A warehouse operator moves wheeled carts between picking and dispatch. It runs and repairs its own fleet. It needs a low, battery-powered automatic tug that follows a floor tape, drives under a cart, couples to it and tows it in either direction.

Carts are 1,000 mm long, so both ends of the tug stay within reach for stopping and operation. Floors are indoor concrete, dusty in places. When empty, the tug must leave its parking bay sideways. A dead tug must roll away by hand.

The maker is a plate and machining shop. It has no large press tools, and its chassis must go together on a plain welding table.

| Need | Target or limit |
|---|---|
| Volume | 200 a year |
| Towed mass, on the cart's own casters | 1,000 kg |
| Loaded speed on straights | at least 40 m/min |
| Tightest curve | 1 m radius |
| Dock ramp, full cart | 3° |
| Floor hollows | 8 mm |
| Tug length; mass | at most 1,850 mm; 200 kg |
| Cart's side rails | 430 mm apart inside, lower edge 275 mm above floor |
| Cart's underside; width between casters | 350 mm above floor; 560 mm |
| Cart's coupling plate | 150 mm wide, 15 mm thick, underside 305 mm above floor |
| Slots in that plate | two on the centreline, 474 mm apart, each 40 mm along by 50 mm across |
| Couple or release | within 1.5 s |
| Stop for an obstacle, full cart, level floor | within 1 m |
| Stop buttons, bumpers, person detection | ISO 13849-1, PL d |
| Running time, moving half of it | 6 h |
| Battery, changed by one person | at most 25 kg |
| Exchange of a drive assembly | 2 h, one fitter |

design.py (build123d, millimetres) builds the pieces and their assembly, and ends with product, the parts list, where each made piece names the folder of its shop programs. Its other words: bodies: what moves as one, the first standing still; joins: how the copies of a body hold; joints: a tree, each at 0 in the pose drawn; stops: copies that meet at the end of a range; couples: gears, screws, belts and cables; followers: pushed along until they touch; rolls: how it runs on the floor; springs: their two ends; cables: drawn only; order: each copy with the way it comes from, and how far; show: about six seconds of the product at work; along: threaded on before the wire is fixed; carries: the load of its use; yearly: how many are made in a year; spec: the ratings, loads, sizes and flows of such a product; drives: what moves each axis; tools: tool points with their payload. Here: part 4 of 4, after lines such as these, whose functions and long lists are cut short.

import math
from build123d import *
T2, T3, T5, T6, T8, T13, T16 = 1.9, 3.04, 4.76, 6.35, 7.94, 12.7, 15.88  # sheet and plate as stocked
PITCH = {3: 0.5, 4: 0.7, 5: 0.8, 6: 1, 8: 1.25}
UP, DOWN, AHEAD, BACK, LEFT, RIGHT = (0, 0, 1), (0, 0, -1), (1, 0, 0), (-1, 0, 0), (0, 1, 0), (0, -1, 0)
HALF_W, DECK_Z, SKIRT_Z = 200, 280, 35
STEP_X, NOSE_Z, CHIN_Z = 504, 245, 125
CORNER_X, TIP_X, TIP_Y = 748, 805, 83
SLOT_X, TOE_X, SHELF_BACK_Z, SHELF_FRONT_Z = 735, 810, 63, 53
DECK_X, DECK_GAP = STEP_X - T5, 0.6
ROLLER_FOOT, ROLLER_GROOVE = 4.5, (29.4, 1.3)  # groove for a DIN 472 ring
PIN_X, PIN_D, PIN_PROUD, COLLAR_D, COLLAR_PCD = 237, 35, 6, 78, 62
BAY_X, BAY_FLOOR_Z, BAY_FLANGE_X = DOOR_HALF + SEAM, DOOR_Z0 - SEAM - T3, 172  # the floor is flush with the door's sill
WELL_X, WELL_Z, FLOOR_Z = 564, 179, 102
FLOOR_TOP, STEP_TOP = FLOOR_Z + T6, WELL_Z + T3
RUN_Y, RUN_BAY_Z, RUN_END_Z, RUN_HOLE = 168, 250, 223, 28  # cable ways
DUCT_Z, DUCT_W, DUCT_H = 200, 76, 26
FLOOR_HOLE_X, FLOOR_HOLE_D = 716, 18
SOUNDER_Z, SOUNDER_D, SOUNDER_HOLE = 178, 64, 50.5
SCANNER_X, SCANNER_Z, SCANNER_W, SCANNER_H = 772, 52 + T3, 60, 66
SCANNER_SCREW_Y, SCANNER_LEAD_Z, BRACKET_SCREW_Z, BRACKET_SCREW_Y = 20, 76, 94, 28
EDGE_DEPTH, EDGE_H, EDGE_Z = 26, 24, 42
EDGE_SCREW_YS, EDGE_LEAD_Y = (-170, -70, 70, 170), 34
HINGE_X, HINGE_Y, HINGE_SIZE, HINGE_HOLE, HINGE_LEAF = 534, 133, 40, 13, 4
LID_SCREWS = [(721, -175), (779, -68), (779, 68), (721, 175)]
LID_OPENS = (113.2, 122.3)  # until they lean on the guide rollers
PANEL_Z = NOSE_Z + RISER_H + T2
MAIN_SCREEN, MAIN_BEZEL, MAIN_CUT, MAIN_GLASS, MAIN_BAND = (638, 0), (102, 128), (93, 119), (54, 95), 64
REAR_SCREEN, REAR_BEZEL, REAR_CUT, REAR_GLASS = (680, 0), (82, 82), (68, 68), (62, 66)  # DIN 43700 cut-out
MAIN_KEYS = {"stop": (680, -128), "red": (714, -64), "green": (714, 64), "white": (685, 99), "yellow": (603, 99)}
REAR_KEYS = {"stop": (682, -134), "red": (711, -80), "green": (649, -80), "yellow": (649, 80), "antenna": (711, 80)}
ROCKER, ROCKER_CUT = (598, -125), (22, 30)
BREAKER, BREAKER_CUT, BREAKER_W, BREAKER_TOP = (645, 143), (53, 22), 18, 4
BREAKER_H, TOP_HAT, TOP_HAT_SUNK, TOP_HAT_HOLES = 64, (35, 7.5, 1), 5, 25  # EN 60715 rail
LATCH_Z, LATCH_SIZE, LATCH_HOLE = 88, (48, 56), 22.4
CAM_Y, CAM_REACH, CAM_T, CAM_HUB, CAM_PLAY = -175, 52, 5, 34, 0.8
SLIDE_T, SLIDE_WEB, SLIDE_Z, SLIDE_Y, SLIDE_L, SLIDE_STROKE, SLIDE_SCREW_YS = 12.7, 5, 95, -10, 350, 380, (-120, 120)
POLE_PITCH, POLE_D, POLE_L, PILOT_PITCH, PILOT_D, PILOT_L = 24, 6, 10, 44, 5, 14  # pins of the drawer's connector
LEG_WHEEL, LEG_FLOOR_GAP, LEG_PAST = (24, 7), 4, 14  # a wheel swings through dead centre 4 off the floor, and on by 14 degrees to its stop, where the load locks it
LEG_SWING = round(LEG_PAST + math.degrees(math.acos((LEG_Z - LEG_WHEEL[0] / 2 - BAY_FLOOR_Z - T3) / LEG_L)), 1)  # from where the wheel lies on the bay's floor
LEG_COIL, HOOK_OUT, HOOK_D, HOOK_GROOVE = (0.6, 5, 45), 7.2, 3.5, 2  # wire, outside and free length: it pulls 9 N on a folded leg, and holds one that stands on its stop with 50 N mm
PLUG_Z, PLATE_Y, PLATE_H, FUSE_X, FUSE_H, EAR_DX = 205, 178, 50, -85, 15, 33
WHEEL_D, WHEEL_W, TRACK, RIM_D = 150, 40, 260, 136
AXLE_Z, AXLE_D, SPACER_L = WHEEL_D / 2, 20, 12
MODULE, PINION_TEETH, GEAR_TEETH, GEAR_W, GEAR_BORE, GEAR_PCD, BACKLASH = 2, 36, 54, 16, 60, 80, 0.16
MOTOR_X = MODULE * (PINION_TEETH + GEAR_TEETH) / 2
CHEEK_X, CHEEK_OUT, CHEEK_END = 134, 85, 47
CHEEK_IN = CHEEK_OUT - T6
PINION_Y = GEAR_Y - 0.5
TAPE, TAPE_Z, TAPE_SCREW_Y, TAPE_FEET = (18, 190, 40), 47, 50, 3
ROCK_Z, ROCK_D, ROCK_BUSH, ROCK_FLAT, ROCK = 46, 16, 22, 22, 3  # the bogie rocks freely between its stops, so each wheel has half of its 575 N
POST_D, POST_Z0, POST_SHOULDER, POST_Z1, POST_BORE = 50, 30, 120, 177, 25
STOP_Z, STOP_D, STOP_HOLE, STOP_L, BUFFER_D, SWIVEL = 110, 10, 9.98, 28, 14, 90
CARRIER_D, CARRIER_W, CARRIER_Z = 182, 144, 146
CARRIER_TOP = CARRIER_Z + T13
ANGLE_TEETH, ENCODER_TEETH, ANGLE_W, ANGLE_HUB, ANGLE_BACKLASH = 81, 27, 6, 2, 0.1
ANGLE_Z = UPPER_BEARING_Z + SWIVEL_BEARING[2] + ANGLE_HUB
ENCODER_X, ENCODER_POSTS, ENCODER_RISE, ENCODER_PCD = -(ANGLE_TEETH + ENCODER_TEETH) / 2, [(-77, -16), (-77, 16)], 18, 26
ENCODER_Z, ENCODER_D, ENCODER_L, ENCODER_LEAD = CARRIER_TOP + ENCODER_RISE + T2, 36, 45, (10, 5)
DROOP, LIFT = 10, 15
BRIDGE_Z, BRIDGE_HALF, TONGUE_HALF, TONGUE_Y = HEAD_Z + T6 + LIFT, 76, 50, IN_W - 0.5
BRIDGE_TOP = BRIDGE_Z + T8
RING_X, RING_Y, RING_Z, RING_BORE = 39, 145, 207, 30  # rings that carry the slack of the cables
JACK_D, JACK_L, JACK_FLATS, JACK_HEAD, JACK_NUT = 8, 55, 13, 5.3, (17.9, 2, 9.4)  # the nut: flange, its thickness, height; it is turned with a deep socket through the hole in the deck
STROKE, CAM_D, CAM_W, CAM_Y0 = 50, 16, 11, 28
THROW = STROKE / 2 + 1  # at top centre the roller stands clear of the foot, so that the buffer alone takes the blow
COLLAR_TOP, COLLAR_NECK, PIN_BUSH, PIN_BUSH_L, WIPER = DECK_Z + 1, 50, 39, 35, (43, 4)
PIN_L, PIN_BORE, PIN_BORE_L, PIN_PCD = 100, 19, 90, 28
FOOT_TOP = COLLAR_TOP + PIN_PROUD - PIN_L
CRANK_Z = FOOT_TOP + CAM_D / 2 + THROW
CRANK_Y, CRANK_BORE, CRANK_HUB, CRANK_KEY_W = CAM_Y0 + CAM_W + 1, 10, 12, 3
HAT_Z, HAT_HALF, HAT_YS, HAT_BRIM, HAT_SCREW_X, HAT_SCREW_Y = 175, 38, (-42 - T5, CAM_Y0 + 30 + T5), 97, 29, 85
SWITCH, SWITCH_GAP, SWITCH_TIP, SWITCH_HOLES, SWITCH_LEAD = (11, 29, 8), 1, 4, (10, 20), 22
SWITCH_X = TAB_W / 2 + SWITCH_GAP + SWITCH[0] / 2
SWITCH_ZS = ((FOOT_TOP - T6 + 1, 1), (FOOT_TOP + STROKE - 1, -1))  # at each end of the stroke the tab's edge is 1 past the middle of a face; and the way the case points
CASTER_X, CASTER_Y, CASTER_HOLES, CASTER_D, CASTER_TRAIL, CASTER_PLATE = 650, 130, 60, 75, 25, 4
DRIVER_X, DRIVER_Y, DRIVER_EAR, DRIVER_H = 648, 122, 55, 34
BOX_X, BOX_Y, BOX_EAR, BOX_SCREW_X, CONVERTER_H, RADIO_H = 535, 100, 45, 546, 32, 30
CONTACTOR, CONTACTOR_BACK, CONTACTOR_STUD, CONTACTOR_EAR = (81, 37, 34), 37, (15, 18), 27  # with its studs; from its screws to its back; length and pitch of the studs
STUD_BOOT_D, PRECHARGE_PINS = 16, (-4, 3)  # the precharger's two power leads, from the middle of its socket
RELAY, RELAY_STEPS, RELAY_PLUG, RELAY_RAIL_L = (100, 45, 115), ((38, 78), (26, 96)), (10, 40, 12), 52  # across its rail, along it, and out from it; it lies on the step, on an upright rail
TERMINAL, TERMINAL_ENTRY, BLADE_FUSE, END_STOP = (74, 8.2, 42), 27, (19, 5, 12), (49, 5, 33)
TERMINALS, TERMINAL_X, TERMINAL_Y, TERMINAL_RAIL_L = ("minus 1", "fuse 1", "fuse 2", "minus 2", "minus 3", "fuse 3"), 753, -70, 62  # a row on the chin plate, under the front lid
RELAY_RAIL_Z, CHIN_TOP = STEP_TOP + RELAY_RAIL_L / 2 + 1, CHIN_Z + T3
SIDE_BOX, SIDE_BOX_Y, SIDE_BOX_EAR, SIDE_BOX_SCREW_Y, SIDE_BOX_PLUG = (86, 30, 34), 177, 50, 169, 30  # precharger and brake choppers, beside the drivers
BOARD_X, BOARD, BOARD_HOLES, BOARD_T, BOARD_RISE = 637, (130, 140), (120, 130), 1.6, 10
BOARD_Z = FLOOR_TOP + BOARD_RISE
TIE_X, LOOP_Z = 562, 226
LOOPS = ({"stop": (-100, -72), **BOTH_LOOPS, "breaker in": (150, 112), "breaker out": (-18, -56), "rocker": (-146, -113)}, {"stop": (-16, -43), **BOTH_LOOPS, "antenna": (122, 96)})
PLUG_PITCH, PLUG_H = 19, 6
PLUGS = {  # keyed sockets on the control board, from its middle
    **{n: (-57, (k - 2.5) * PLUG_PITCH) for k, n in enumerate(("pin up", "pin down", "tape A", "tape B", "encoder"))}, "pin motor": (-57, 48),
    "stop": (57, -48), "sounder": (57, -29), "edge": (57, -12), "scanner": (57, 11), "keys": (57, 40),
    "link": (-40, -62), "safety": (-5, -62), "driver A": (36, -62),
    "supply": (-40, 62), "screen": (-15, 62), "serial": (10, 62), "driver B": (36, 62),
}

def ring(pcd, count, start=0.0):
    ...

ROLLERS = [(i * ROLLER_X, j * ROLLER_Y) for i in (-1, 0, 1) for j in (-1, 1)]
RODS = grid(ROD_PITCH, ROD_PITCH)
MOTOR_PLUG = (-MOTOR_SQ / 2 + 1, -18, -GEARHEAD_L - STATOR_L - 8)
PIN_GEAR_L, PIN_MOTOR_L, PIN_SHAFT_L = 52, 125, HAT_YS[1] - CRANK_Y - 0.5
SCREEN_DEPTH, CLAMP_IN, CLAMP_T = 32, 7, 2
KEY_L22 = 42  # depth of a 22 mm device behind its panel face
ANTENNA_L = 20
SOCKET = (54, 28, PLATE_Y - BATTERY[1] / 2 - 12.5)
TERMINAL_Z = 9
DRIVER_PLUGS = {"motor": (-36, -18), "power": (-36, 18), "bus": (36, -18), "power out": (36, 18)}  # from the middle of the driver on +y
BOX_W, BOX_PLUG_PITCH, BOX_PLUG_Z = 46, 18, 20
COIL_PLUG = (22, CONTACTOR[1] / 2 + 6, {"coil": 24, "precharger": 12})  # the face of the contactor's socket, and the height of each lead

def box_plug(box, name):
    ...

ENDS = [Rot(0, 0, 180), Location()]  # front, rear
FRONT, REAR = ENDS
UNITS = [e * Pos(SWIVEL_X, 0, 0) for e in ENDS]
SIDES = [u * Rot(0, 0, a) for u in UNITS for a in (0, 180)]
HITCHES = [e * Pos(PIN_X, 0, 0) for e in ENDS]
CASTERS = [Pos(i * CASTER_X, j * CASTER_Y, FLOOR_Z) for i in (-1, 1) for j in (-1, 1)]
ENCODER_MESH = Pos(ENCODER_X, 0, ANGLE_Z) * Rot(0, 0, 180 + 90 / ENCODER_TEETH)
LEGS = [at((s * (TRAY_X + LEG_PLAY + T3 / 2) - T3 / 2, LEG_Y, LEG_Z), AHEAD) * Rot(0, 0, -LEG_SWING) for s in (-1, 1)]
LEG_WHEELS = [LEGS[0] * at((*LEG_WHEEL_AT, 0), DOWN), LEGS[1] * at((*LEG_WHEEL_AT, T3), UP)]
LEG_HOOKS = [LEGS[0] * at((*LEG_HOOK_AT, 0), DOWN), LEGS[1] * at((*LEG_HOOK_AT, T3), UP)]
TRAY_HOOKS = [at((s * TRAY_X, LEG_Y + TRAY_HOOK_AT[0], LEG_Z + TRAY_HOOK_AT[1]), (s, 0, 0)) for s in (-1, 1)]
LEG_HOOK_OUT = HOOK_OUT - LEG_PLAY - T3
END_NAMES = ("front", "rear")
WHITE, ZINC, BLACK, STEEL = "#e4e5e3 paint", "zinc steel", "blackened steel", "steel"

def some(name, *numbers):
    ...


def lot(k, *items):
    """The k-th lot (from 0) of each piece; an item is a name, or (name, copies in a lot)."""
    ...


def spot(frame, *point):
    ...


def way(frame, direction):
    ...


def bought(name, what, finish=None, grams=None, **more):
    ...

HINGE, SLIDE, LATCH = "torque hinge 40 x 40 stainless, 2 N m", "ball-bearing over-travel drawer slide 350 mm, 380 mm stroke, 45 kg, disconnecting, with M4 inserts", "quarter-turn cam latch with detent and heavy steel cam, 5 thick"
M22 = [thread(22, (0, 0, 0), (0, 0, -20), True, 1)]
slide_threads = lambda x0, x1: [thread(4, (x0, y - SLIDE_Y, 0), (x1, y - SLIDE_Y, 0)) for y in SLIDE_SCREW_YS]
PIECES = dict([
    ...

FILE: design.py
    *[bought(f"{n} grommet", f"rubber grommet {size}", "black rubber", material="rubber EPDM") for n, size in (("Bay", "28 x 3"), ("End", "28 x 5"), ("Duct", "oval 76 x 26 x 5"), ("Floor", "18 x 6"))],
    bought("Door pull", "recessed folding pull 110 x 72, stainless", "stainless steel", 170, material="stainless steel 304"),
    bought("Latch body", LATCH, "#8c8a86 metal", 70, material="zinc", threads=M22), bought("Latch rotor", LATCH, "#5a5856 metal", 30, material="zinc"), bought("Latch cam", LATCH, ZINC, 65),
    bought("Slide outer", SLIDE, ZINC, 260, threads=slide_threads(0, -SLIDE_WEB)), bought("Slide inner", SLIDE, ZINC, 200, threads=slide_threads(-SLIDE_T, -SLIDE_WEB - 0.1)),
])

PANEL_PARTS = [
    ["Main lid-1", "Main riser-1", "Main panel-1", "Touch screen-1", "Touch screen glass-1", *some("Push button", 1, 2, 3, 4), "White cap-1", "Rocker switch-1", "Breaker bracket-1", "Breaker seal-1", "Breaker-1", "Breaker lever-1", "Breaker rail-1",
     *lot(0, ("Breaker stud", 2), ("Breaker nut", 2))],
    ["Rear lid-1", "Rear riser-1", "Rear panel-1", "Display-1", "Display glass-1", *some("Push button", 5, 6, 7), "Antenna-1"]]
CLIPS = [some("Cable clip", *range(1, 7)), some("Cable clip", *range(7, 11))]
bodies, joints, joins, stops, couples, followers, springs, drives, rolling = {"frame": []}, [], [], [], [], [], [], [], []


def joint(name, kind, on, copies, place, axis, **more):
    bodies[name] = copies
    joints.append({"name": name, "type": kind, "on": on, "moves": name, "at": place, "axis": list(axis), **more})


def join(how, first, *others):
    joins.extend([first, other, how] for other in others)


for k, (end, e, u, h) in enumerate(zip(END_NAMES, ENDS, UNITS, HITCHES)):
    one = lambda name: f"{name}-{k + 1}"
    walls = ("Door wall-1", "Plain wall-1")
    # MIG welds of the chassis; rails and ledge are welded from below, clear of deck and lids
    for name in ("Bay bulkhead", "Pin member", "End bulkhead", "Well cover", "Caster floor", "Bumper carrier", "Chin plate", "Nose top"):
        join("weld", one(name), *walls)
    join("weld", walls[k], one("Deck rail"), "Bay floor-1")
    join("weld", one("Bay bulkhead"), "Bay floor-1", "Socket plate-1")
    join("weld", one("End bulkhead"), one("End rail"), one("Well cover"), one("Nose top"))
    join("weld", one("Caster floor"), one("Well cover"), one("Bumper carrier"))
    join("weld", one("Nose face"), one("Chin plate"), one("Nose top"))
    join("weld", one("Nose top"), one("Lid ledge"))
    join("weld", one("Pin member"), *lot(k, ("Pin rib", 2)))
    join("weld", walls[k], f"Bridge seat-{2 * k + 1}")
    join("weld", walls[1 - k], f"Bridge seat-{2 * k + 2}")
    join("glue", one("Lid ledge"), one("Lid gasket"))  # self-adhesive, closed-cell

    joint(f"{end} suspension", "slide", "frame", lot(k, "Carrier", ("Guide rod", 4), ("Rod foot screw", 4), ("Head spacer", 2), ("Head screw", 2), "Head plate", "Jack screw", "Swivel housing", ("Housing screw", 4), ("Swivel bearing outer", 2), "Encoder", "Encoder plate",
                                                     ("Encoder screw", 2), ("Encoder spacer", 2), ("Encoder plate screw", 2)), spot(u, 0, 0, CARRIER_Z), UP, range=[-DROOP, LIFT])  # the wheels drop only where the floor falls away
    joint(f"{end} jack", "screw", f"{end} suspension", lot(k, "Jack nut"), spot(u, 0, 0, BRIDGE_TOP + DROOP), UP, pitch=PITCH[JACK_D], range=[-360 * (DROOP + LIFT) / PITCH[JACK_D], 0], after={f"{end} suspension": LIFT})  # it is the nut that lifts the carrier, once it meets the bridge
    joint(f"{end} swivel", "hinge", f"{end} suspension", lot(k, "Swivel post", "Post liner", ("Rock bush", 2), "Stop pin", "Stop buffer", ("Swivel bearing inner", 2), "Swivel spacer", "Post key", "Angle gear", "Locknut"),
          spot(u, 0, 0, POST_SHOULDER), UP, range=[-SWIVEL, SWIVEL])
    joint(f"{end} encoder", "hinge", f"{end} suspension", lot(k, "Encoder gear", "Encoder set screw", "Encoder shaft"), spot(u, ENCODER_X, 0, ANGLE_Z), UP)
    joint(f"{end} rock", "hinge", f"{end} swivel", lot(k, *[(n, 2) for n in ("Bogie cheek", "Bogie web", "Bogie end", "Tape sensor", "Gearmotor", "Gear guard", "Axle washer", "Axle screw", "Rock pin clip")],
                                                       *[(n, 4) for n in ("Sensor screw", "Axle spacer", "Wheel bearing inner")], ("Guard screw", 6), ("Motor screw", 8), "Axle", "Rock pin"), spot(u, 0, 0, ROCK_Z), AHEAD, range=[-ROCK, ROCK],
          after={f"{end} suspension": 0.6 * LIFT})  # it rocks at any height; on a level floor one wheel must climb, which lifts the carrier
    couples.append({"follows": f"{end} encoder", "drive": f"{end} swivel", "ratio": -ANGLE_TEETH / ENCODER_TEETH, "between": [one("Encoder gear"), one("Angle gear")]})
    stops += [{"joint": f"{end} suspension", "at": -DROOP, "between": lot(k, "Jack nut", "Bridge")}, {"joint": f"{end} suspension", "at": LIFT, "between": lot(k, "Head plate", "Bridge")},
              *[{"joint": f"{end} swivel", "at": s * SWIVEL, "between": [one("Stop buffer"), one("Swivel housing")]} for s in (-1, 1)],
              *[{"joint": f"{end} rock", "at": s * ROCK, "between": [one("Axle"), one("Swivel post")]} for s in (-1, 1)]]
    for n, (x, y) in enumerate(RODS, 4 * k + 1):
        springs.append({"copy": f"Suspension spring-{n}", "from": [f"{end} suspension", spot(u, x, y, CARRIER_TOP)], "to": ["frame", spot(u, x, y, BRIDGE_Z)]})
    join("press", one("Swivel post"), *lot(k, ("Rock bush", 2), "Stop pin", "Post liner"))
    join("press", one("Stop pin"), one("Stop buffer"))
    join("press", one("Swivel housing"), *lot(k, ("Swivel bearing outer", 2)))
    for n, side in zip((2 * k, 2 * k + 1), ("A", "B")):
        wheel, motor, s = f"{end} wheel {side}", f"{end} motor {side}", SIDES[n]
        joint(wheel, "hinge", f"{end} rock", lot(n, "Wheel hub", "Tyre", "Wheel gear", ("Gear screw", 4), ("Wheel bearing outer", 2)), spot(s, 0, TRACK / 2, AXLE_Z), LEFT)
        joint(motor, "hinge", f"{end} rock", lot(n, "Gearmotor shaft", "Pinion", "Pinion washer", "Pinion screw"), spot(s, MOTOR_X, PINION_Y, AXLE_Z), LEFT)
        couples.append({"follows": motor, "drive": wheel, "ratio": -GEAR_TEETH / PINION_TEETH, "between": lot(n, "Pinion", "Wheel gear")})
        drives.append({"joint": wheel, "by": lot(n, "Gearmotor", "Gearmotor shaft"), "rated": 16, "peak": 40, "speed": 600, "brake": True})  # 0.64 N m x 30 x 0.85
        rolling.append([wheel, f"Tyre-{n + 1}"])
        join("weld", f"Bogie cheek-{n + 1}", *lot(k, ("Bogie web", 2), ("Bogie end", 2)))
        join("overmould", f"Tyre-{n + 1}", f"Wheel hub-{n + 1}")
        join("press", f"Wheel hub-{n + 1}", *lot(n, ("Wheel bearing outer", 2)))

    joint(f"{end} crank", "hinge", "frame", lot(k, "Crank", "Crank set screw", "Pin motor shaft", "Cam stud"), spot(h, 0, CRANK_Y, CRANK_Z), LEFT)
    joint(f"{end} cam roller", "hinge", f"{end} crank", lot(k, "Cam roller"), spot(h, 0, CAM_Y0 + CAM_W / 2, CRANK_Z - THROW), LEFT)
    joint(f"{end} tow pin", "slide", "frame", lot(k, "Tow pin", "Pin buffer", "Pin foot", ("Foot screw", 3)), spot(h, 0, 0, DECK_Z), UP, range=[0, STROKE])
    stops.append({"joint": f"{end} tow pin", "at": STROKE, "between": lot(k, "Pin buffer", "Pin collar")})
    followers.append({"joint": f"{end} tow pin", "between": lot(k, "Pin foot", "Cam roller"), "toward": 1})
    springs.append({"copy": one("Pin spring"), "from": ["frame", spot(h, 0, 0, HAT_Z + T5)], "to": [f"{end} tow pin", spot(h, 0, 0, FOOT_TOP + PIN_BORE_L)]})
    drives.append({"joint": f"{end} crank", "by": lot(k, "Pin motor", "Pin motor shaft"), "rated": 10, "peak": 11.5, "speed": 180, "brake": False})  # the peak is set by the bridge's limit of 2.9 A
    join("press", one("Pin collar"), one("Pin bush"), one("Pin wiper"))
    join("press", one("Tow pin"), one("Pin buffer"))

    screws, turns, lid = [f"{end} lid screw {n}" for n in range(1, 5)], 360 * 8 / PITCH[4], PANEL_PARTS[k][0]
    joint(f"{end} lid", "hinge", "frame", PANEL_PARTS[k] + lot(k, ("Hinge moving leaf", 2), "Handle", ("Handle screw", 2), ("Handle nut", 2), ("Panel screw", 6), ("Screen clamp", 2), ("Clamp screw", 2), "Stop button", "Stop button head",
                                                               "Red cap", "Green cap", "Yellow cap", ("Button nut", 5)) + lot(2 * k + 1, ("Hinge screw", 4), ("Hinge nut", 4)) + CLIPS[k],
          spot(e, HINGE_X, 0, NOSE_Z + HINGE_LEAF), way(e, RIGHT), range=[0, LID_OPENS[k]], after={n: turns for n in screws}, holds_by=lot(2 * k, "Hinge fixed leaf", "Hinge moving leaf"))
    stops.append({"joint": f"{end} lid", "at": LID_OPENS[k], "between": [("Main panel-1", "Rear lid-1")[k], f"Guide roller-{4 * k + 1}"]})
    join("weld", lid, *lot(2 * k + 1, ("Hinge nut", 4)), *lot(k, ("Handle nut", 2)))
    join("weld", one("Nose top"), *lot(2 * k, ("Hinge nut", 4)))
    join("weld", one("Bay bulkhead"), one("Deck nut"))
    join("glue", lid, *CLIPS[k])
    for name, copy, (x, y) in zip(screws, lot(k, ("Lid screw", 4)), LID_SCREWS):
        joint(name, "screw", "frame", [copy], spot(e, x, y, NOSE_Z), UP, pitch=PITCH[4], range=[0, turns], comes_out=True)
    join("glue", *PANEL_PARTS[k][3:5])
    join("glue", one("Sounder"), one("Sounder grille"))
    join("snap", one("Duct grommet"), one("End bulkhead"))
    join("snap", one("Floor grommet"), one("Caster floor"))
    join("snap", one("Bay bulkhead"), *lot(k, ("Bay grommet", 2)))
    join("snap", one("End bulkhead"), *lot(k, ("End grommet", 2)))

for k, c in enumerate(CASTERS):
    joint(f"caster {k + 1} swivel", "hinge", "frame", lot(k, "Caster fork"), spot(c, 0, 0, -11), UP)
    joint(f"caster {k + 1} wheel", "hinge", f"caster {k + 1} swivel", lot(k, "Caster wheel"), spot(c, CASTER_TRAIL, 0, CASTER_D / 2 - FLOOR_Z), LEFT)
    rolling.append([f"caster {k + 1} wheel", f"Caster wheel-{k + 1}"])
for k, (x, y) in enumerate(ROLLERS):
    joint(f"guide roller {k + 1}", "hinge", "frame", lot(k, "Guide roller", "Roller bearing outer", "Roller circlip"), [x, y, DECK_Z + ROLLER_FOOT], UP)
    join("press", *lot(k, "Guide roller", "Roller bearing outer"))
    join("snap", *lot(k, "Roller circlip", "Guide roller"))
joint("drawer", "slide", "frame", lot(0, "Door", "Battery tray", "Door pull", ("Pull screw", 4), ("Pull nut", 4), ("Battery nut", 4), "Latch body", "Latch nut", ("Slide inner", 2), ("Tray screw", 4), "Battery", ("Battery screw", 4),
                                      ("Leg pivot", 2), ("Leg stop", 2), ("Tray anchor", 2), ("Leg spring", 2)),
      [0, 0, SLIDE_Z], RIGHT, range=[0, SLIDE_STROKE], comes_out=True, after={"latch": 90})  # it comes out only when the slides are unlatched; their middle members and end stops are left out
joint("latch", "hinge", "drawer", ["Latch rotor-1", "Latch cam-1"], [0, -HALF_W, LATCH_Z], RIGHT, range=[0, 90], holds_by=["Latch body-1", "Latch rotor-1"])
stops.append({"joint": "drawer", "at": 0, "between": ["Slide inner-1", "Slide outer-1"]})
for k, (leg, wheel) in enumerate(zip(LEGS, LEG_WHEELS)):  # shut in, a leg rides on the bay's floor; it stands when the drawer is 100 out, long before the drawer's weight, from 230 out, brings its wheel down
    name = f"drop leg {k + 1}"
    joint(name, "hinge", "drawer", lot(k, "Drop leg", "Leg wheel stud", "Leg anchor"), spot(leg, 0, 0, T3 / 2), AHEAD, range=[0, LEG_SWING], after={"latch": 90, "drawer": SLIDE_STROKE},
          holds_by=[f"Leg wheel-{k + 1}", "Bay floor-1"])
    joint(f"{name} wheel", "hinge", name, lot(k, "Leg wheel"), spot(wheel, 0, 0, LEG_WHEEL[1] / 2), AHEAD)
    stops.append({"joint": name, "at": LEG_SWING, "between": lot(k, "Drop leg", "Leg stop")})
    springs.append({"copy": f"Leg spring-{k + 1}", "from": ["drawer", spot(TRAY_HOOKS[k], 0, 0, HOOK_OUT)], "to": [name, spot(LEG_HOOKS[k], 0, 0, LEG_HOOK_OUT)]})
join("glue", "Main panel-1", "Breaker seal-1")  # self-adhesive
join("weld", "Door-1", "Battery tray-1")
join("weld", "Main panel-1", *some("Breaker stud", 1, 2))  # stud welds
join("weld", "Breaker bracket-1", "Breaker rail-1")  # spot welds
join("snap", "Breaker-1", "Breaker rail-1")
ROW = ["End stop-1", "Minus terminal-1", "Fuse terminal-1", "Fuse terminal-2", "Minus terminal-2", "Minus terminal-3", "Fuse terminal-3", "End stop-2"]
join("snap", "Terminal rail-1", *ROW)
join("snap", "Relay rail-1", "Safety relay-1", "End stop-3")
join("weld", "Door-1", *lot(0, ("Pull nut", 4)))
join("weld", "Battery tray-1", *lot(0, ("Battery nut", 4)))
join("snap", "Bay grommet-5", "Bay floor-1")
join("snap", "Rocker switch-1", "Main panel-1")


# ---------------------------------------------------------------- order of assembly
def step(copies, direction=UP, travel=60, **more):
    return {"put": copies if isinstance(copies, list) else [copies], "from": list(direction), "travel": travel, **more}


def along(copies, *moves, **more):
    return {"put": copies if isinstance(copies, list) else [copies], "path": [list(m) for m in moves], **more}


def group(name, *steps):
    return {"group": name, "steps": list(steps)}


def times(direction, length):
    return [v * length for v in direction]


order = [group("bay", step("Bay bulkhead-1"), step("Socket plate-1", AHEAD), step("Bay bulkhead-2", AHEAD), step("Bay floor-1", DOWN), step(lot(0, ("Deck nut", 2)), DOWN, 20))]
for k, e in enumerate(ENDS):
    order += [group(f"pin member {k + 1}", step(lot(k, "Pin member")), step(lot(2 * k, "Pin rib"), way(e, AHEAD)), step(lot(2 * k + 1, "Pin rib"), way(e, BACK))),
              group(f"nose top {k + 1}", step(lot(k, "Nose top")), step(lot(k, "Lid ledge"), DOWN), step(lot(2 * k, ("Hinge nut", 4)), DOWN))]
for name, seats, inward in (("Plain wall", (2, 3), RIGHT), ("Door wall", (1, 4), LEFT)):
    order.append(group(name.lower(), step(f"{name}-1"), step(some("Bridge seat", *seats), inward), step([c for n in seats for c in lot(n - 1, ("Wall screw", 2))], times(inward, -1))))
order += [step("@plain wall"), step("@bay", RIGHT), step(lot(0, ("Caster floor", 2), ("End bulkhead", 2)), RIGHT), step("@pin member 1", RIGHT), step("@pin member 2", RIGHT), step("@door wall", RIGHT)]
for k, e in enumerate(ENDS):
    out = way(e, AHEAD)
    order += [step(lot(k, "Bumper carrier"), out, 100), step(lot(k, "Well cover"), UP, 200), step(lot(k, "Chin plate"), out, 100), step(lot(k, "Nose face"), out, 100), step(f"@nose top {k + 1}")]
order += [step(lot(0, ("Deck rail", 2))), step(lot(0, ("End rail", 2)))]

for k, (end, e, u) in enumerate(zip(END_NAMES, ENDS, UNITS)):
    out, left = way(e, AHEAD), way(e, LEFT)
    back, right = times(out, -1), times(left, -1)
    order += [
        group(f"{end} pin", step(lot(k, "Tow pin")), step(lot(k, "Pin buffer"), DOWN), step(lot(k, "Pin foot"), DOWN), step(lot(k, ("Foot screw", 3)), DOWN), step(lot(k, "Pin spring"), DOWN, 120), step(lot(k, "Spring guide"), DOWN, 120)),
        group(f"{end} hitch", step(lot(k, "Pin bracket")), step(lot(k, "Pin motor", "Pin motor shaft"), left), along(lot(k, ("Pin motor screw", 4)), times(right, 30), times(UP, 100)),
              along(lot(k, "Crank"), times(right, 20), times(UP, 100)), step(lot(k, "Crank set screw")), along(lot(k, "Cam stud", "Cam roller"), times(right, 16), times(UP, 120)),
              along(f"@{end} pin", times(right, CAM_W + 1), times(UP, 120)), step(lot(k, "Guide screw"), DOWN), step(lot(k, ("Limit switch", 2)), right), step(lot(k, ("Switch screw", 4)), right)),
        step(f"@{end} hitch", DOWN, 300), step(lot(k, ("Hitch screw", 4)), DOWN, 240),
        group(f"{end} collar", step(lot(k, "Pin collar")), step(lot(k, "Pin bush"), DOWN), step(lot(k, "Pin wiper"))), step(f"@{end} collar"), step(lot(k, ("Collar screw", 4))),
        group(f"{end} encoder", step(lot(k, "Encoder plate")), step(lot(k, "Encoder", "Encoder shaft")), step(lot(k, ("Encoder screw", 2)), DOWN), step(lot(k, "Encoder gear"), DOWN), step(lot(k, "Encoder set screw"), way(u * ENCODER_MESH, AHEAD))),
        group(f"{end} post", step(lot(k, "Swivel post")), step(lot(2 * k, "Rock bush"), out), step(lot(2 * k + 1, "Rock bush"), back), step(lot(k, "Post liner"), UP, 80)),
        group(f"{end} swivel", step(lot(k, "Swivel housing")), step(lot(2 * k, "Swivel bearing inner", "Swivel bearing outer"), DOWN), step(lot(k, "Swivel spacer")), step(lot(2 * k + 1, "Swivel bearing inner", "Swivel bearing outer")),
              step(lot(k, "Carrier")), step(lot(k, ("Housing screw", 4)), DOWN), step(lot(k, ("Guide rod", 4))), step(lot(k, ("Rod foot screw", 4)), DOWN), step(f"@{end} post", DOWN, 100), step(lot(k, "Stop pin"), out), step(lot(k, "Stop buffer"), out),
              step(lot(k, "Post key"), left, 90), step(lot(k, "Angle gear"), UP, 90), step(lot(k, "Locknut"), UP, 90), step(lot(k, ("Encoder spacer", 2))), step(f"@{end} encoder", UP, 90), step(lot(k, ("Encoder plate screw", 2)))),
        group(f"{end} head", step(lot(k, "Head plate")), step(lot(k, "Jack screw"), DOWN, 70)),
        group(f"{end} bridge", step(lot(k, "Bridge")), step(lot(k, ("Ball bushing", 4)), UP, 90), step(lot(k, ("Bushing screw", 16))), step(lot(k, ("Cable ring", 4)), DOWN)),
    ]
    unit = [step(lot(2 * k, "Bogie cheek")), step(lot(k, ("Bogie web", 2)), right), step(lot(2 * k + 1, "Bogie cheek"), right), step(lot(k, ("Bogie end", 2)), DOWN),
            step(f"@{end} swivel", UP, 120), step(lot(k, "Rock pin"), out, 190), step(lot(k, ("Rock pin clip", 2)), DOWN), step(lot(k, "Axle"), left, 280)]
    pairs = list(zip((2 * k, 2 * k + 1), (left, right), (out, back)))
    for n, side, ahead in pairs:
        unit += [step(lot(n, "Gearmotor", "Gearmotor shaft"), times(side, -1), 220), step(lot(n, ("Motor screw", 4)), side), step(lot(n, "Pinion"), side), step(lot(n, "Pinion washer"), side), step(lot(n, "Pinion screw"), side)]
    for n, side, ahead in pairs:  # the tyre is moulded onto the hub, not pushed on
        inward = times(side, -1)
        order.append(group(f"wheel {n + 1}", step(lot(n, "Wheel hub")), step(lot(n, "Tyre"), side), step(lot(2 * n, "Wheel bearing inner", "Wheel bearing outer"), inward), step(lot(2 * n + 1, "Axle spacer"), side),
                           step(lot(2 * n + 1, "Wheel bearing inner", "Wheel bearing outer"), side), step(lot(n, "Wheel gear"), inward), step(lot(n, ("Gear screw", 4)), inward)))
        unit += [step(lot(n, "Gear guard"), side), step(lot(n, ("Guard screw", 3)), side), step(lot(2 * n, "Axle spacer"), side), step(f"@wheel {n + 1}", side, 70), step(lot(n, "Axle washer"), side), step(lot(n, "Axle screw"), side),
                 step(lot(n, "Tape sensor"), ahead), step(lot(n, ("Sensor screw", 2)), ahead)]
    unit += [step(lot(k, ("Head spacer", 2))), step(f"@{end} head"), step(lot(k, ("Head screw", 2)), UP, 80), step(lot(k, ("Suspension spring", 4)), UP, 120), step(f"@{end} bridge", UP, 100), step(lot(k, "Jack nut"))]
    order += [group(f"{end} drive unit", *unit), step(f"@{end} drive unit", DOWN, 280), step(lot(k, ("Bridge screw", 4)), DOWN, 240)]

for k, (end, e) in enumerate(zip(END_NAMES, ENDS)):
    out, left = way(e, AHEAD), way(e, LEFT)
    back = times(out, -1)
    lid, riser, panel, screen, glass = PANEL_PARTS[k][:5]
    caps = lot(k, "Red cap", "Green cap") + ([] if k else ["White cap-1"]) + lot(k, "Yellow cap")
    keys = [step([f"Push button-{4 * k + n + 1}", cap]) for n, cap in enumerate(caps)] + [step(lot(k, "Stop button", "Stop button head"))]
    extras = [step("Antenna-1")] if k else [group("breaker", step("Breaker bracket-1"), step("Breaker rail-1"), step(["Breaker-1", "Breaker lever-1"], UP, 40)), step("Breaker seal-1", DOWN), step("@breaker", DOWN, 80),
                                            step(some("Breaker nut", 1, 2), DOWN, 80), step("Rocker switch-1")]
    to_bulkhead, to_tip = (times(out, 50), times(UP, 110)), (times(UP, 10), times(back, 50), times(UP, 130))
    to_step = (times(UP, 3), *to_bulkhead)
    terminals = [] if k else [along("Terminal rail-1", *to_tip), step(some("Rail screw", 1, 2), UP, 150), *[along(n, *to_tip) for n in ROW[::-1]]]
    switchgear = [along(n, *to_bulkhead) for n in ("Relay rail-1", some("Rail screw", 3, 4), "Safety relay-1", "End stop-3")] if k else [along("Contactor-1", *to_step), step(some("Contactor screw", 1, 2), UP, 100)]
    order += [
        group(f"{end} scanner", step(lot(k, "Scanner bracket")), step(lot(k, "Laser scanner")), step(lot(k, ("Scanner screw", 2)), DOWN)), step(f"@{end} scanner", out, 90), step(lot(k, ("Bracket screw", 2)), back, 15),
        step(lot(k, "Safety edge"), out), step(lot(k, ("Edge screw", 4)), back, 15),
        *[step(lot(n, "Caster plate", "Caster fork", "Caster wheel"), DOWN, 110) for n in (2 * k, 2 * k + 1)], step(lot(k, ("Caster screw", 8)), DOWN, 20),
        step(lot(k, "Sounder", "Sounder grille"), out), along(lot(k, "Sounder nut"), times(back, 110), times(UP, 130)),
        step(lot(k, ("Bay grommet", 2)), out, 12), step(lot(k, ("End grommet", 2), "Duct grommet"), out, 12), step(lot(k, "Floor grommet"), UP, 150),
        along(("Converter-1", "Radio-1")[k], *to_step), step(lot(k, ("Box screw", 2)), UP, 100), *terminals,
        *[along(n, times(UP, 3), times(inward, 30), times(UP, 180)) for n, inward in ((("Brake chopper-1", times(left, -1)), ("Precharger-1", left)), (("Brake chopper-2", left),))[k]],
        step(some("Side box screw", *((1, 2, 5, 6), (3, 4))[k]), UP, 180),
        step(lot(k, ("Motor driver", 2)), UP, 180), step(lot(k, ("Driver screw", 4)), UP, 180), step(lot(k, ("Board spacer", 4)), UP, 180), step(lot(k, "Control board"), UP, 180), step(lot(k, ("Board screw", 4)), UP, 180),
        *switchgear,
        group(f"{end} panel", step(panel), *([] if k else [step(some("Breaker stud", 1, 2), DOWN)]), *keys, *extras, step(lot(k, ("Button nut", 5)), DOWN), step([screen, glass]), step(lot(k, ("Screen clamp", 2)), DOWN), step(lot(k, ("Clamp screw", 2)), DOWN)),
        group(f"{end} lid", step(lid), step(lot(2 * k + 1, ("Hinge nut", 4)) + lot(k, ("Handle nut", 2)), DOWN), step(CLIPS[k], DOWN), step(riser), step(f"@{end} panel", UP, 90), step(lot(k, ("Panel screw", 6))), step(lot(k, "Handle")), step(lot(k, ("Handle screw", 2)))),
        step(lot(k, "Lid gasket")), step(f"@{end} lid", UP, 110), *[step(lot(n, "Hinge fixed leaf", "Hinge moving leaf")) for n in (2 * k, 2 * k + 1)], step(lot(k, ("Hinge screw", 8))), step(lot(k, ("Lid screw", 4))),
    ]
order += [
    step("Bay grommet-5", UP, 12), step("Tag reader-1", DOWN), step(some("Reader screw", 1, 2), DOWN), along(["Battery socket-1", *some("Socket contact", 1, 2), "Fuse holder-1"], times(RIGHT, 20), times(UP, 110)), step(lot(0, ("Socket screw", 4)), RIGHT, 30),
    *[along(lot(n, "Slide outer", "Slide inner"), times(way(ENDS[n], BACK), 30), times(RIGHT, 400)) for n in (0, 1)],
    *[step(lot(n, ("Slide screw", 2)), way(ENDS[n], AHEAD), 15) for n in (0, 1)],
    group("drawer", step("Battery tray-1"), step("Door-1", RIGHT), step(lot(0, ("Battery nut", 4)), DOWN), step(lot(0, ("Pull nut", 4)), LEFT, 20), step("Door pull-1", RIGHT), step(lot(0, ("Pull screw", 4)), RIGHT), step(["Latch body-1", "Latch rotor-1"], RIGHT), step("Latch nut-1", LEFT),
          *[step(lot(n, *names), way(ENDS[n], AHEAD), 20) for n in (0, 1) for names in (["Leg stop"], ["Drop leg"], ["Leg pivot"], ["Leg wheel stud", "Leg wheel"], ["Leg anchor", "Tray anchor"], ["Leg spring"])]),
    step("@drawer", RIGHT, 400), along("Latch cam-1", times(LEFT, 40), times(UP, 260), turn={"at": [0, CAM_Y, LATCH_Z], "axis": RIGHT, "angle": 90}), *[step(lot(n, ("Tray screw", 2)), way(ENDS[n], BACK), 20) for n in (0, 1)],
    along("Battery-1", times(RIGHT, PILOT_L + 1), times(UP, 30), times(LEFT, 8), times(UP, 230)), step(lot(0, ("Battery screw", 4)), UP, 260),
    step("Deck-1"), step(lot(0, ("Deck screw", 8))), step(lot(0, ("Roller bush", 6))),
    *[s for n in range(6) for s in (group(f"roller {n + 1}", step(lot(n, "Guide roller")), step(lot(n, "Roller bearing inner", "Roller bearing outer"), DOWN), step(lot(n, "Roller circlip"), DOWN)), step(f"@roller {n + 1}"))],
    step(lot(0, ("Roller screw", 6))),
]

# ---------------------------------------------------------------- cables
# Supply rails
#   48 V, 40 A: battery, fused inside > drawer connector > fuse > breaker on the front lid > contactor's first stud; the minus lead goes straight to the minus terminals. Single cores of 6 mm2.
#   48 V drives, 21 A rated and 52 A peak in all: contactor's second stud > a 25 A fuse terminal and a cable of 2 x 4 mm2 for each end > its first driver > its second > its brake chopper, which burns up to 630 W above 56 V.
#     The precharger lies across the contactor, on a core of 1.5 mm2 from each stud. It fills the drivers' capacitors through 22 ohm, and only then passes the coil's 24 V, through its cable to the coil's socket.
#   24 V, 10 A: converter, fed from the contactor's first stud through a 7.5 A fuse terminal and switched by the rocker > 2 x 1 mm2 to each control board, which is fused at 6.3 A and makes its own 3.3 V.
#   SAFE, 24 V, 3.6 A at each end: the board's 24 V through two contacts of the safety relay, in series. It alone feeds the brakes and the tow pin's motor.
# Loads, at each end
#   Two gearmotors, 5.2 A rated and 13 A peak: each has its 10 A / 25 A driver; one hybrid cable carries phases, encoder and the spring brake's 24 V.
#   Drivers: 24 V, CAN, both STO lines and SAFE from the board. Two tape sensors and the swivel's encoder: 24 V and CAN. The link cable joins the two boards' CAN.
#   Tow pin motor, 2.5 A: the board's bridge. Its encoder counts the crank's half turn from the lower limit switch, so the crank stops at top centre even while the pin is held down.
#   Limit switches, keys and the scanner's warning field: opto-coupled inputs. Lamps and sounder: the board's transistors.
#   Scanner: 24 V from the board. Both scanners always watch a fixed stop field, 1000 long and 500 wide, which no signal shortens or blanks; it passes between a cart's casters.
#     From 0.785 m/s the loaded train needs 525 to stop, 160 for the 0.2 s of scanner, relay and brake, and 65 from the scanner to the edge: 750 in all.
#     With its input dead, a scanner also watches a strip on each side, out to the cart's width. Only the tow pin's lower limit switch feeds that input, so the strips are off only while no cart is hitched;
#     the controller has no line to it, but reads that switch against the upper one and the crank's encoder at each stroke.
#   Screen, and the tag reader (front) or the radio (rear): 24 V and RS-485 from the board. A coaxial lead joins the radio to the antenna on the rear panel.
# Stops: stop buttons, safety edges and the scanners' stop fields pass through the boards' safety sockets to the safety relay.
#   Each of them drops both STO lines of all four drivers, and SAFE: the torque goes, and the brakes close, whatever the bus or the controller does.
#   A stop button or an edge also opens the contactor, until a yellow key resets the relay; it won't reset unless the contactor's mirror contact shows it open. After a scanner's stop the tug goes on once the field is clear.
# In the post and in their loops under the bridge, the bogie's cables lie loose in a braided sleeve, and 90 degrees of swivel twists 550 mm of each.
BEND = 3.2  # radius of a bend, in diameters
RED, BLUE, ORANGE, GREY, YELLOW, VIOLET, DARK = "#c02820 plastic", "#2040a0 plastic", "#e07818 plastic", "#8a8c90 plastic", "#e0c020 plastic", "#704090 plastic", "black rubber"
LANES = [(0, 0), *ring(15, 6)]  # side by side in a grommet
RUN_DROP_XS, LOOP_X, LOOP_ENDS = (448, 492), 528, (576, 566)
BOGIE_WAY_Y, BOGIE_WAY_Z, OVER_MOTOR_Z = CHEEK_IN + MOTOR_PLUG[2], AXLE_Z - MOTOR_PLUG[1], 126
SLACK_XS, SLACK_Y, SLACK_ZS, OVER_BRIDGE_Z = (-22, -80, 85), 92, (196, 203), 250
PLUG_TOP, DRIVER_TOP, KEY_FOOT = BOARD_Z + BOARD_T + PLUG_H, FLOOR_TOP + DRIVER_H + 6, PANEL_Z - KEY_L22
cables = []


def cable(d, finish, *legs):
    """A leg is (body, frame, corner, corner, ...); the cable rounds each corner."""
    marks = [(body, (frame * Pos(*p)).position) for body, frame, *points in legs for p in points]
    ways = [(b - a).normalized() for (_, a), (_, b) in zip(marks, marks[1:])]
    through = [(*marks[0], ways[0])]
    for (body, p), u, v in zip(marks[1:], ways, ways[1:]):
        half = math.radians(u.get_angle(v)) / 2
        back = BEND * d * math.tan(half)
        middle = [(body, p + (v - u).normalized() * BEND * d * (1 / math.cos(half) - 1), (u + v).normalized())] if half > 0.4 else []
        through += [(body, p - u * back, u), *middle, (body, p + v * back, v)]
    through.append((*marks[-1], ways[-1]))
    through = [t for t, after in zip(through, through[1:]) if (t[1] - after[1]).length > 1] + through[-1:]
    cables.append({"d": d, "finish": finish, "through": [[body, [round(c, 2) for c in p], [round(c, 3) for c in u]] for body, p, u in through]})

def to_board(name, z):
    x, y = PLUGS[name]
    return [(BOARD_X + x, y, z), (BOARD_X + x, y, PLUG_TOP)]


def to_driver(side, name, z):
    x, y = DRIVER_PLUGS[name]
    return [(DRIVER_X + x, side * (DRIVER_Y + y), z), (DRIVER_X + x, side * (DRIVER_Y + y), DRIVER_TOP)]


def to_box(box, name, x):
    y, z = box_plug(box, name)
    return [(x, BOX_Y + y, STEP_TOP + z), (BOX_X + BOX_W / 2 + 6, BOX_Y + y, STEP_TOP + z)]


def to_stud(side, x, dz=0):
    """The contactor's first stud is on side 1."""
    y, z = side * CONTACTOR_STUD[1] / 2 - BOX_Y, STEP_TOP + CONTACTOR[2] / 2 + dz
    return [(x, y, z), (BOX_SCREW_X + CONTACTOR[0] - CONTACTOR_BACK, y, z)]


def under_stud(side, z):
    """Up into a stud's boot, to a ring lug under its nut."""
    x, y, axis_z = to_stud(side, 0)[-1]
    return [(x - CONTACTOR_STUD[0] / 2, y, height) for height in (z, axis_z - STUD_BOOT_D / 2)]


def to_coil(name, x):
    face, y, heights = COIL_PLUG
    return [(x, y - BOX_Y, STEP_TOP + heights[name]), (BOX_SCREW_X + face, y - BOX_Y, STEP_TOP + heights[name])]


def to_terminals(side, z, *names):
    """Down into a terminal; a cable of two cores ends between its fuse and its minus terminal. Side -1 is toward the wall."""
    x = TERMINAL_X + (sum(TERMINALS.index(n) for n in names) / len(names) + 0.5 - len(TERMINALS) / 2) * TERMINAL[1]
    return [(x, TERMINAL_Y + side * TERMINAL_ENTRY, z), (x, TERMINAL_Y + side * TERMINAL_ENTRY, CHIN_TOP + TOP_HAT[1] - TOP_HAT_SUNK + TERMINAL[2])]


def to_relay(side, row, dz, x):
    inset, seat = RELAY_STEPS[row]
    y, z = side * (inset + RELAY_PLUG[0] / 2 + 1) - BOX_Y, STEP_TOP + RELAY[1] / 2 + dz
    return [(x, y, z), (STEP_X + TOP_HAT[1] + seat + RELAY_PLUG[2], y, z)]


def to_lid(place, z, foot=KEY_FOOT, dx=0):
    return [(place[0] + dx, place[1], z), (place[0] + dx, place[1], foot)]


def lane(side, number, start, end):
    """Along a wall from x = start, under the pin member, over the bridge and through the end bulkhead to x = end."""
    y, z = side * (RUN_Y + LANES[number][0]), LANES[number][1]
    return [(start, y, RUN_BAY_Z + z), (RUN_DROP_XS[0], y, RUN_BAY_Z + z), (RUN_DROP_XS[1], y, RUN_END_Z + z), (end, y, RUN_END_Z + z)]


def hinge_loop(end, name, on_lid, in_body):
    """From a device on the lid, in a loop under the hinge, to the body."""
    k = END_NAMES.index(end)
    e, (lid_y, body_y) = ENDS[k], LOOPS[k][name]
    return (f"{end} lid", e, *on_lid[::-1], (LOOP_ENDS[0], lid_y, LOOP_Z), (LOOP_X, lid_y, LOOP_Z)), ("frame", e, (LOOP_X, body_y, LOOP_Z), (LOOP_ENDS[1], body_y, LOOP_Z), *in_body)


def up_the_post(end, side, x, on_bogie, z, duct_y, beyond):
    """From the bogie up the hollow post, out between the springs, round a loose loop through the rings under the bridge, and through the duct."""
    k = END_NAMES.index(end)
    frame, turn, (near, back, front) = SIDES[2 * k + (side > 0)], -side, SLACK_XS
    return ((f"{end} rock", frame, *on_bogie, (x, BOGIE_WAY_Y, BOGIE_WAY_Z), (x, -5, BOGIE_WAY_Z)), (f"{end} suspension", UNITS[k], (turn * x, side * 5, z), (near, side * SLACK_Y, z)),
            ("frame", UNITS[k], (back, side * SLACK_Y, z), (back, side * RING_Y, z), (front, side * RING_Y, z), (front, duct_y, z)), ("frame", ENDS[k], *beyond))


def to_side_box(side, z, dx=0, dy=0):
    x, y = DRIVER_X + side * SIDE_BOX_PLUG + dx, side * SIDE_BOX_Y + dy
    return [(x, y, z), (x, y, FLOOR_TOP + SIDE_BOX[2] + 6)]


for end, e, u, h, keys in zip(END_NAMES, ENDS, UNITS, HITCHES, (MAIN_KEYS, REAR_KEYS)):
    tape_x = -(CHEEK_X + TAPE_FEET + TAPE[0] / 2)
    from_tape = [(tape_x, BOGIE_WAY_Y, TAPE_Z + TAPE[2] / 2 + 8), (tape_x, BOGIE_WAY_Y, OVER_MOTOR_Z), (-36, BOGIE_WAY_Y, OVER_MOTOR_Z), (-36, BOGIE_WAY_Y, BOGIE_WAY_Z)]
    from_motor = [(MOTOR_X + MOTOR_PLUG[0], BOGIE_WAY_Y, BOGIE_WAY_Z)]
    cable(7.5, ORANGE, *up_the_post(end, -1, 4, from_motor, SLACK_ZS[0], -24, [(521, -24, DUCT_Z), (592, -44, 179), *to_driver(-1, "motor", 169)]))
    cable(7.5, ORANGE, *up_the_post(end, 1, 4, from_motor, SLACK_ZS[0], 12, [(547, 12, DUCT_Z), *to_driver(1, "motor", 189)]))
    cable(4.5, VIOLET, *up_the_post(end, -1, -6, from_tape, SLACK_ZS[1], -10, [(545, -10, DUCT_Z), *to_board("tape A", 173)]))
    cable(4.5, VIOLET, *up_the_post(end, 1, -6, from_tape, SLACK_ZS[1], -1, [(553, -1, DUCT_Z), *to_board("tape B", 167)]))
    cable(4, VIOLET, (f"{end} suspension", u, *[(ENCODER_X, ENCODER_LEAD[0], z) for z in (ENCODER_Z + ENCODER_L + ENCODER_LEAD[1], OVER_BRIDGE_Z)]),
          ("frame", e, (DECK_X - 15, 25, OVER_BRIDGE_Z), (DECK_X - 15, 25, DUCT_Z + 6), (546, 27, DUCT_Z), *to_board("encoder", 171)))
    switch_x, switch_y, lead_zs = PIN_X + SWITCH_X + SWITCH[0] / 2, HAT_YS[0] - SWITCH[2] / 2, [z + s * SWITCH_LEAD for z, s in SWITCH_ZS]
    cable(3, DARK, ("frame", e, (switch_x, switch_y, lead_zs[1]), (292, switch_y, lead_zs[1]), *lane(-1, 5, 296, 497), (585, -162, 184), *to_board("pin up", 133)))
    cable(3, DARK, ("frame", e, (switch_x, switch_y, lead_zs[0]), (286, switch_y, lead_zs[0]), (286, -RUN_Y - LANES[4][0], lead_zs[0]), *lane(-1, 4, 286, 502), (569, -171, 187), *to_board("pin down", 133)))
    motor_y = HAT_YS[1] + PIN_MOTOR_L - 10
    cable(5, DARK, ("frame", e, (PIN_X + 24, motor_y, CRANK_Z), (285, motor_y, CRANK_Z), *lane(1, 4, 320, 507), (565, 76, 216), *to_board("pin motor", 170)))
    cable(5, VIOLET, ("frame", e, *to_driver(-1, "bus", 169)[::-1], *to_board("driver A", 160)))
    cable(5, VIOLET, ("frame", e, *to_driver(1, "bus", 169)[::-1], *to_board("driver B", 160)))
    cable(8, DARK, ("frame", e, *to_driver(-1, "power out", 174)[::-1], *to_driver(1, "power out", 174)))
    cable(4.5, YELLOW, ("frame", e, (SCANNER_X - SCANNER_W / 2 - 3, 0, SCANNER_LEAD_Z), (FLOOR_HOLE_X + 3, 0, SCANNER_LEAD_Z), (FLOOR_HOLE_X + 3, 0, 95), (724, 3, 142), *to_board("scanner", 139)))
    cable(3.5, YELLOW, ("frame", e, (TOE_X, EDGE_LEAD_Y, EDGE_Z), (740, EDGE_LEAD_Y, EDGE_Z), (FLOOR_HOLE_X - 3, 0, EDGE_Z + 10), (FLOOR_HOLE_X - 3, 0, 79), (714, -1, 137), *to_board("edge", 138)))
    cable(5, GREY, ("frame", e, (TIP_X - 26, 0, SOUNDER_Z), (773, 0, SOUNDER_Z), *to_board("sounder", 137)))
    to_stop = ([(664, -125, 194), *to_lid(keys["stop"], 208)], [(648, -86, 202), *to_lid(keys["stop"], 202)])[keys is REAR_KEYS]
    cable(4, YELLOW, *hinge_loop(end, "stop", to_stop, to_board("stop", 133)))
    cable(4, GREY, *hinge_loop(end, "screen", [(623, 0, 203), *to_lid((REAR_SCREEN if keys is REAR_KEYS else MAIN_SCREEN), 207, PANEL_Z - SCREEN_DEPTH - 5)], [(612, 52, 171), *to_board("screen", 130)]))
    chain = [keys[name] for name in (("yellow", "red", "green") if keys is REAR_KEYS else ("yellow", "white", "green", "red"))]
    cable(4, GREY, *hinge_loop(end, "keys", [(609, 67, 183), *to_lid(chain[0], 180, dx=-4)], [(634, 42, 197), *to_board("keys", 133)]))
    for a, b in zip(chain, chain[1:]):
        cable(4, GREY, (f"{end} lid", e, *to_lid(a, 200, dx=4)[::-1], *to_lid(b, 200, dx=-4)))

pole_x, socket_y, socket_z, fuse_y, fuse_z = -POLE_PITCH / 2, PLATE_Y - TERMINAL_Z, PLUG_Z + SOCKET[1] / 2, PLATE_Y - FUSE_H / 2, PLUG_Z + 11
terminal = lambda x, z=PANEL_Z - BREAKER_TOP - 44: (BREAKER[0] + x, BREAKER[1], z)
cable(5.5, RED, ("frame", REAR, (pole_x, socket_y, socket_z), (pole_x, socket_y, 238), (FUSE_X + 15, fuse_y, 238), (FUSE_X + 15, fuse_y, fuse_z)))
cable(5.5, RED, *hinge_loop("front", "breaker in", [terminal(-54), terminal(-40)], [(647, 110, 215), (664, -26, 189), (620, -141, 194), *lane(-1, 6, 15 - FUSE_X, 560)[::-1], (15 - FUSE_X, -fuse_y, fuse_z)]))
cable(5.5, RED, *hinge_loop("front", "breaker out", [(699, 6, 191), (726, 71, 197), terminal(53), terminal(40)], [(609, -64, 217), *to_stud(1, 606, 3)]))
cable(5.5, BLUE, ("frame", FRONT, (pole_x, -socket_y, socket_z), *lane(-1, 1, pole_x, 580), (636, -144, 222), *to_terminals(1, 187, "minus 2")))
cable(5.5, RED, ("frame", FRONT, *to_stud(-1, 603)[::-1], (727, -51, 195), *to_terminals(1, 181, "fuse 1")))
cable(5.5, RED, ("frame", FRONT, *to_stud(1, 597, -3)[::-1], (757, -36, 209), *to_terminals(1, 180, "fuse 3")))
cable(8, DARK, ("frame", FRONT, *to_terminals(-1, 196, "minus 1", "fuse 1")[::-1], (615, -129, 211), *to_driver(-1, "power", 159)))
cable(8, DARK, ("frame", FRONT, *to_terminals(-1, 194, "fuse 2", "minus 2")[::-1], (687, -135, 208), *lane(-1, 0, 100, 541)[::-1]), ("frame", REAR, *lane(1, 0, 100, 507), *to_driver(1, "power", 168)))
cable(5, DARK, ("frame", FRONT, *to_terminals(-1, 181, "minus 3", "fuse 3")[::-1], (748, -52, 215), (686, 15, 221), *to_box("Converter", "in", 572)))
cable(5, GREY, *hinge_loop("front", "rocker", [(587, -161, 193), *to_lid(ROCKER, 190, PANEL_Z - 24)], [(633, -23, 189), (643, 32, 178), *to_box("Converter", "switch", 613)]))
cable(5, DARK, ("frame", FRONT, *to_box("Converter", "front board", 622)[::-1], *to_board("supply", 133)))
cable(5, DARK, ("frame", FRONT, *to_box("Converter", "rear board", 652)[::-1], (668, 53, 208), *lane(-1, 3, 100, 568)[::-1]), ("frame", REAR, *lane(1, 3, 100, 514), (566, 131, 216), *to_board("supply", 135)))
cable(4, VIOLET, ("frame", FRONT, *to_board("link", 133)[::-1], (592, 47, 210), *lane(1, 0, 100, 522)[::-1]), ("frame", REAR, *lane(-1, 0, 100, 550), (592, -160, 186), *to_board("link", 134)))
cable(7, YELLOW, ("frame", FRONT, *to_board("safety", 140)[::-1], (629, 67, 202), *lane(1, 2, 100, 584)[::-1]), ("frame", REAR, *lane(-1, 2, 100, 638), *to_relay(-1, 1, -12, 645)))
cable(7, YELLOW, ("frame", REAR, *to_board("safety", 164)[::-1], *to_relay(1, 0, -12, 614)))
cable(4.5, YELLOW, ("frame", FRONT, *to_coil("coil", 582)[::-1], (593, 113, 180), *lane(1, 3, 100, 533)[::-1]), ("frame", REAR, *lane(-1, 3, 100, 614), *to_relay(-1, 0, -12, 617)))
cable(4, GREY, ("frame", REAR, *to_box("Radio", "board", 599)[::-1], *to_board("serial", 164)))
cable(3, DARK, *hinge_loop("rear", "antenna", [(650, 122, 215), *to_lid(REAR_KEYS["antenna"], 215, PANEL_Z - ANTENNA_L)], [(600, 96, 215), *to_box("Radio", "antenna", 590)]))
cable(5, DARK, ("frame", FRONT, *to_coil("precharger", 590)[::-1], (621, -129, 181), *to_side_box(-1, 159)))
for side, from_z, to_z in ((1, 174, 158), (-1, 180, 162)):
    cable(3, RED, ("frame", FRONT, *under_stud(side, from_z)[::-1], *to_side_box(-1, to_z, PRECHARGE_PINS[0], side * PRECHARGE_PINS[1])))
for e, side in zip(ENDS, (1, -1)):
    cable(5, DARK, ("frame", e, *to_driver(side, "power", 166)[::-1], *to_side_box(side, 166)))
reader_z, behind = BAY_FLOOR_Z - 7, PLATE_Y + 10
cable(4, GREY, ("frame", REAR, (0, 40, reader_z), (0, PLATE_Y, reader_z), (0, PLATE_Y, 80), (0, behind, 140), (0, behind, RUN_BAY_Z + LANES[2][1])),
      ("frame", FRONT, *lane(-1, 2, 60, 595), (650, -31, 195), *to_board("serial", 133)))


# ---------------------------------------------------------------- the product
def steered(angle):
    turn = angle * TRACK / WHEEL_D
    return {"front swivel": angle, "rear swivel": angle, "front wheel A": turn, "front wheel B": -turn, "rear wheel A": -turn, "rear wheel B": turn}


product = {
    "name": "Bidirectional tunnel towing AGV, 1,000 kg",
    "yearly": 200,
    "pieces": PIECES, "bodies": bodies, "joins": joins, "joints": joints, "stops": stops, "couples": couples, "followers": followers, "springs": springs, "drives": drives, "cables": cables, "order": order,
    "rolls": {"along": [1, 0, 0], "wheels": rolling},
    "tools": [{"on": f"Tow pin-{k + 1}", "at": spot(h, 0, 0, COLLAR_TOP + PIN_PROUD)} for k, h in enumerate(HITCHES)],
    "carries": [{"on": ["Tow pin-1"], "newtons": 1050, "way": [1, 0, 0]}],
    "show": [
        {"move": {"roll": 500}, "seconds": 1.1},
        {"move": {"front crank": 180, "rear crank": 180}, "seconds": 1},
        {"move": {"roll": -500}, "seconds": 1.6},
        {"move": {"front crank": 360, "rear crank": 360}, "seconds": 1},
        {"move": {"roll": 0}, "seconds": 0.9},
        {"move": steered(SWIVEL), "seconds": 0.8},
        {"move": steered(0), "seconds": 0.6},
    ],
    "spec": {"size": [1675, 422, 297], "grams": 170000, "volts": 48, "watts": 900},
}
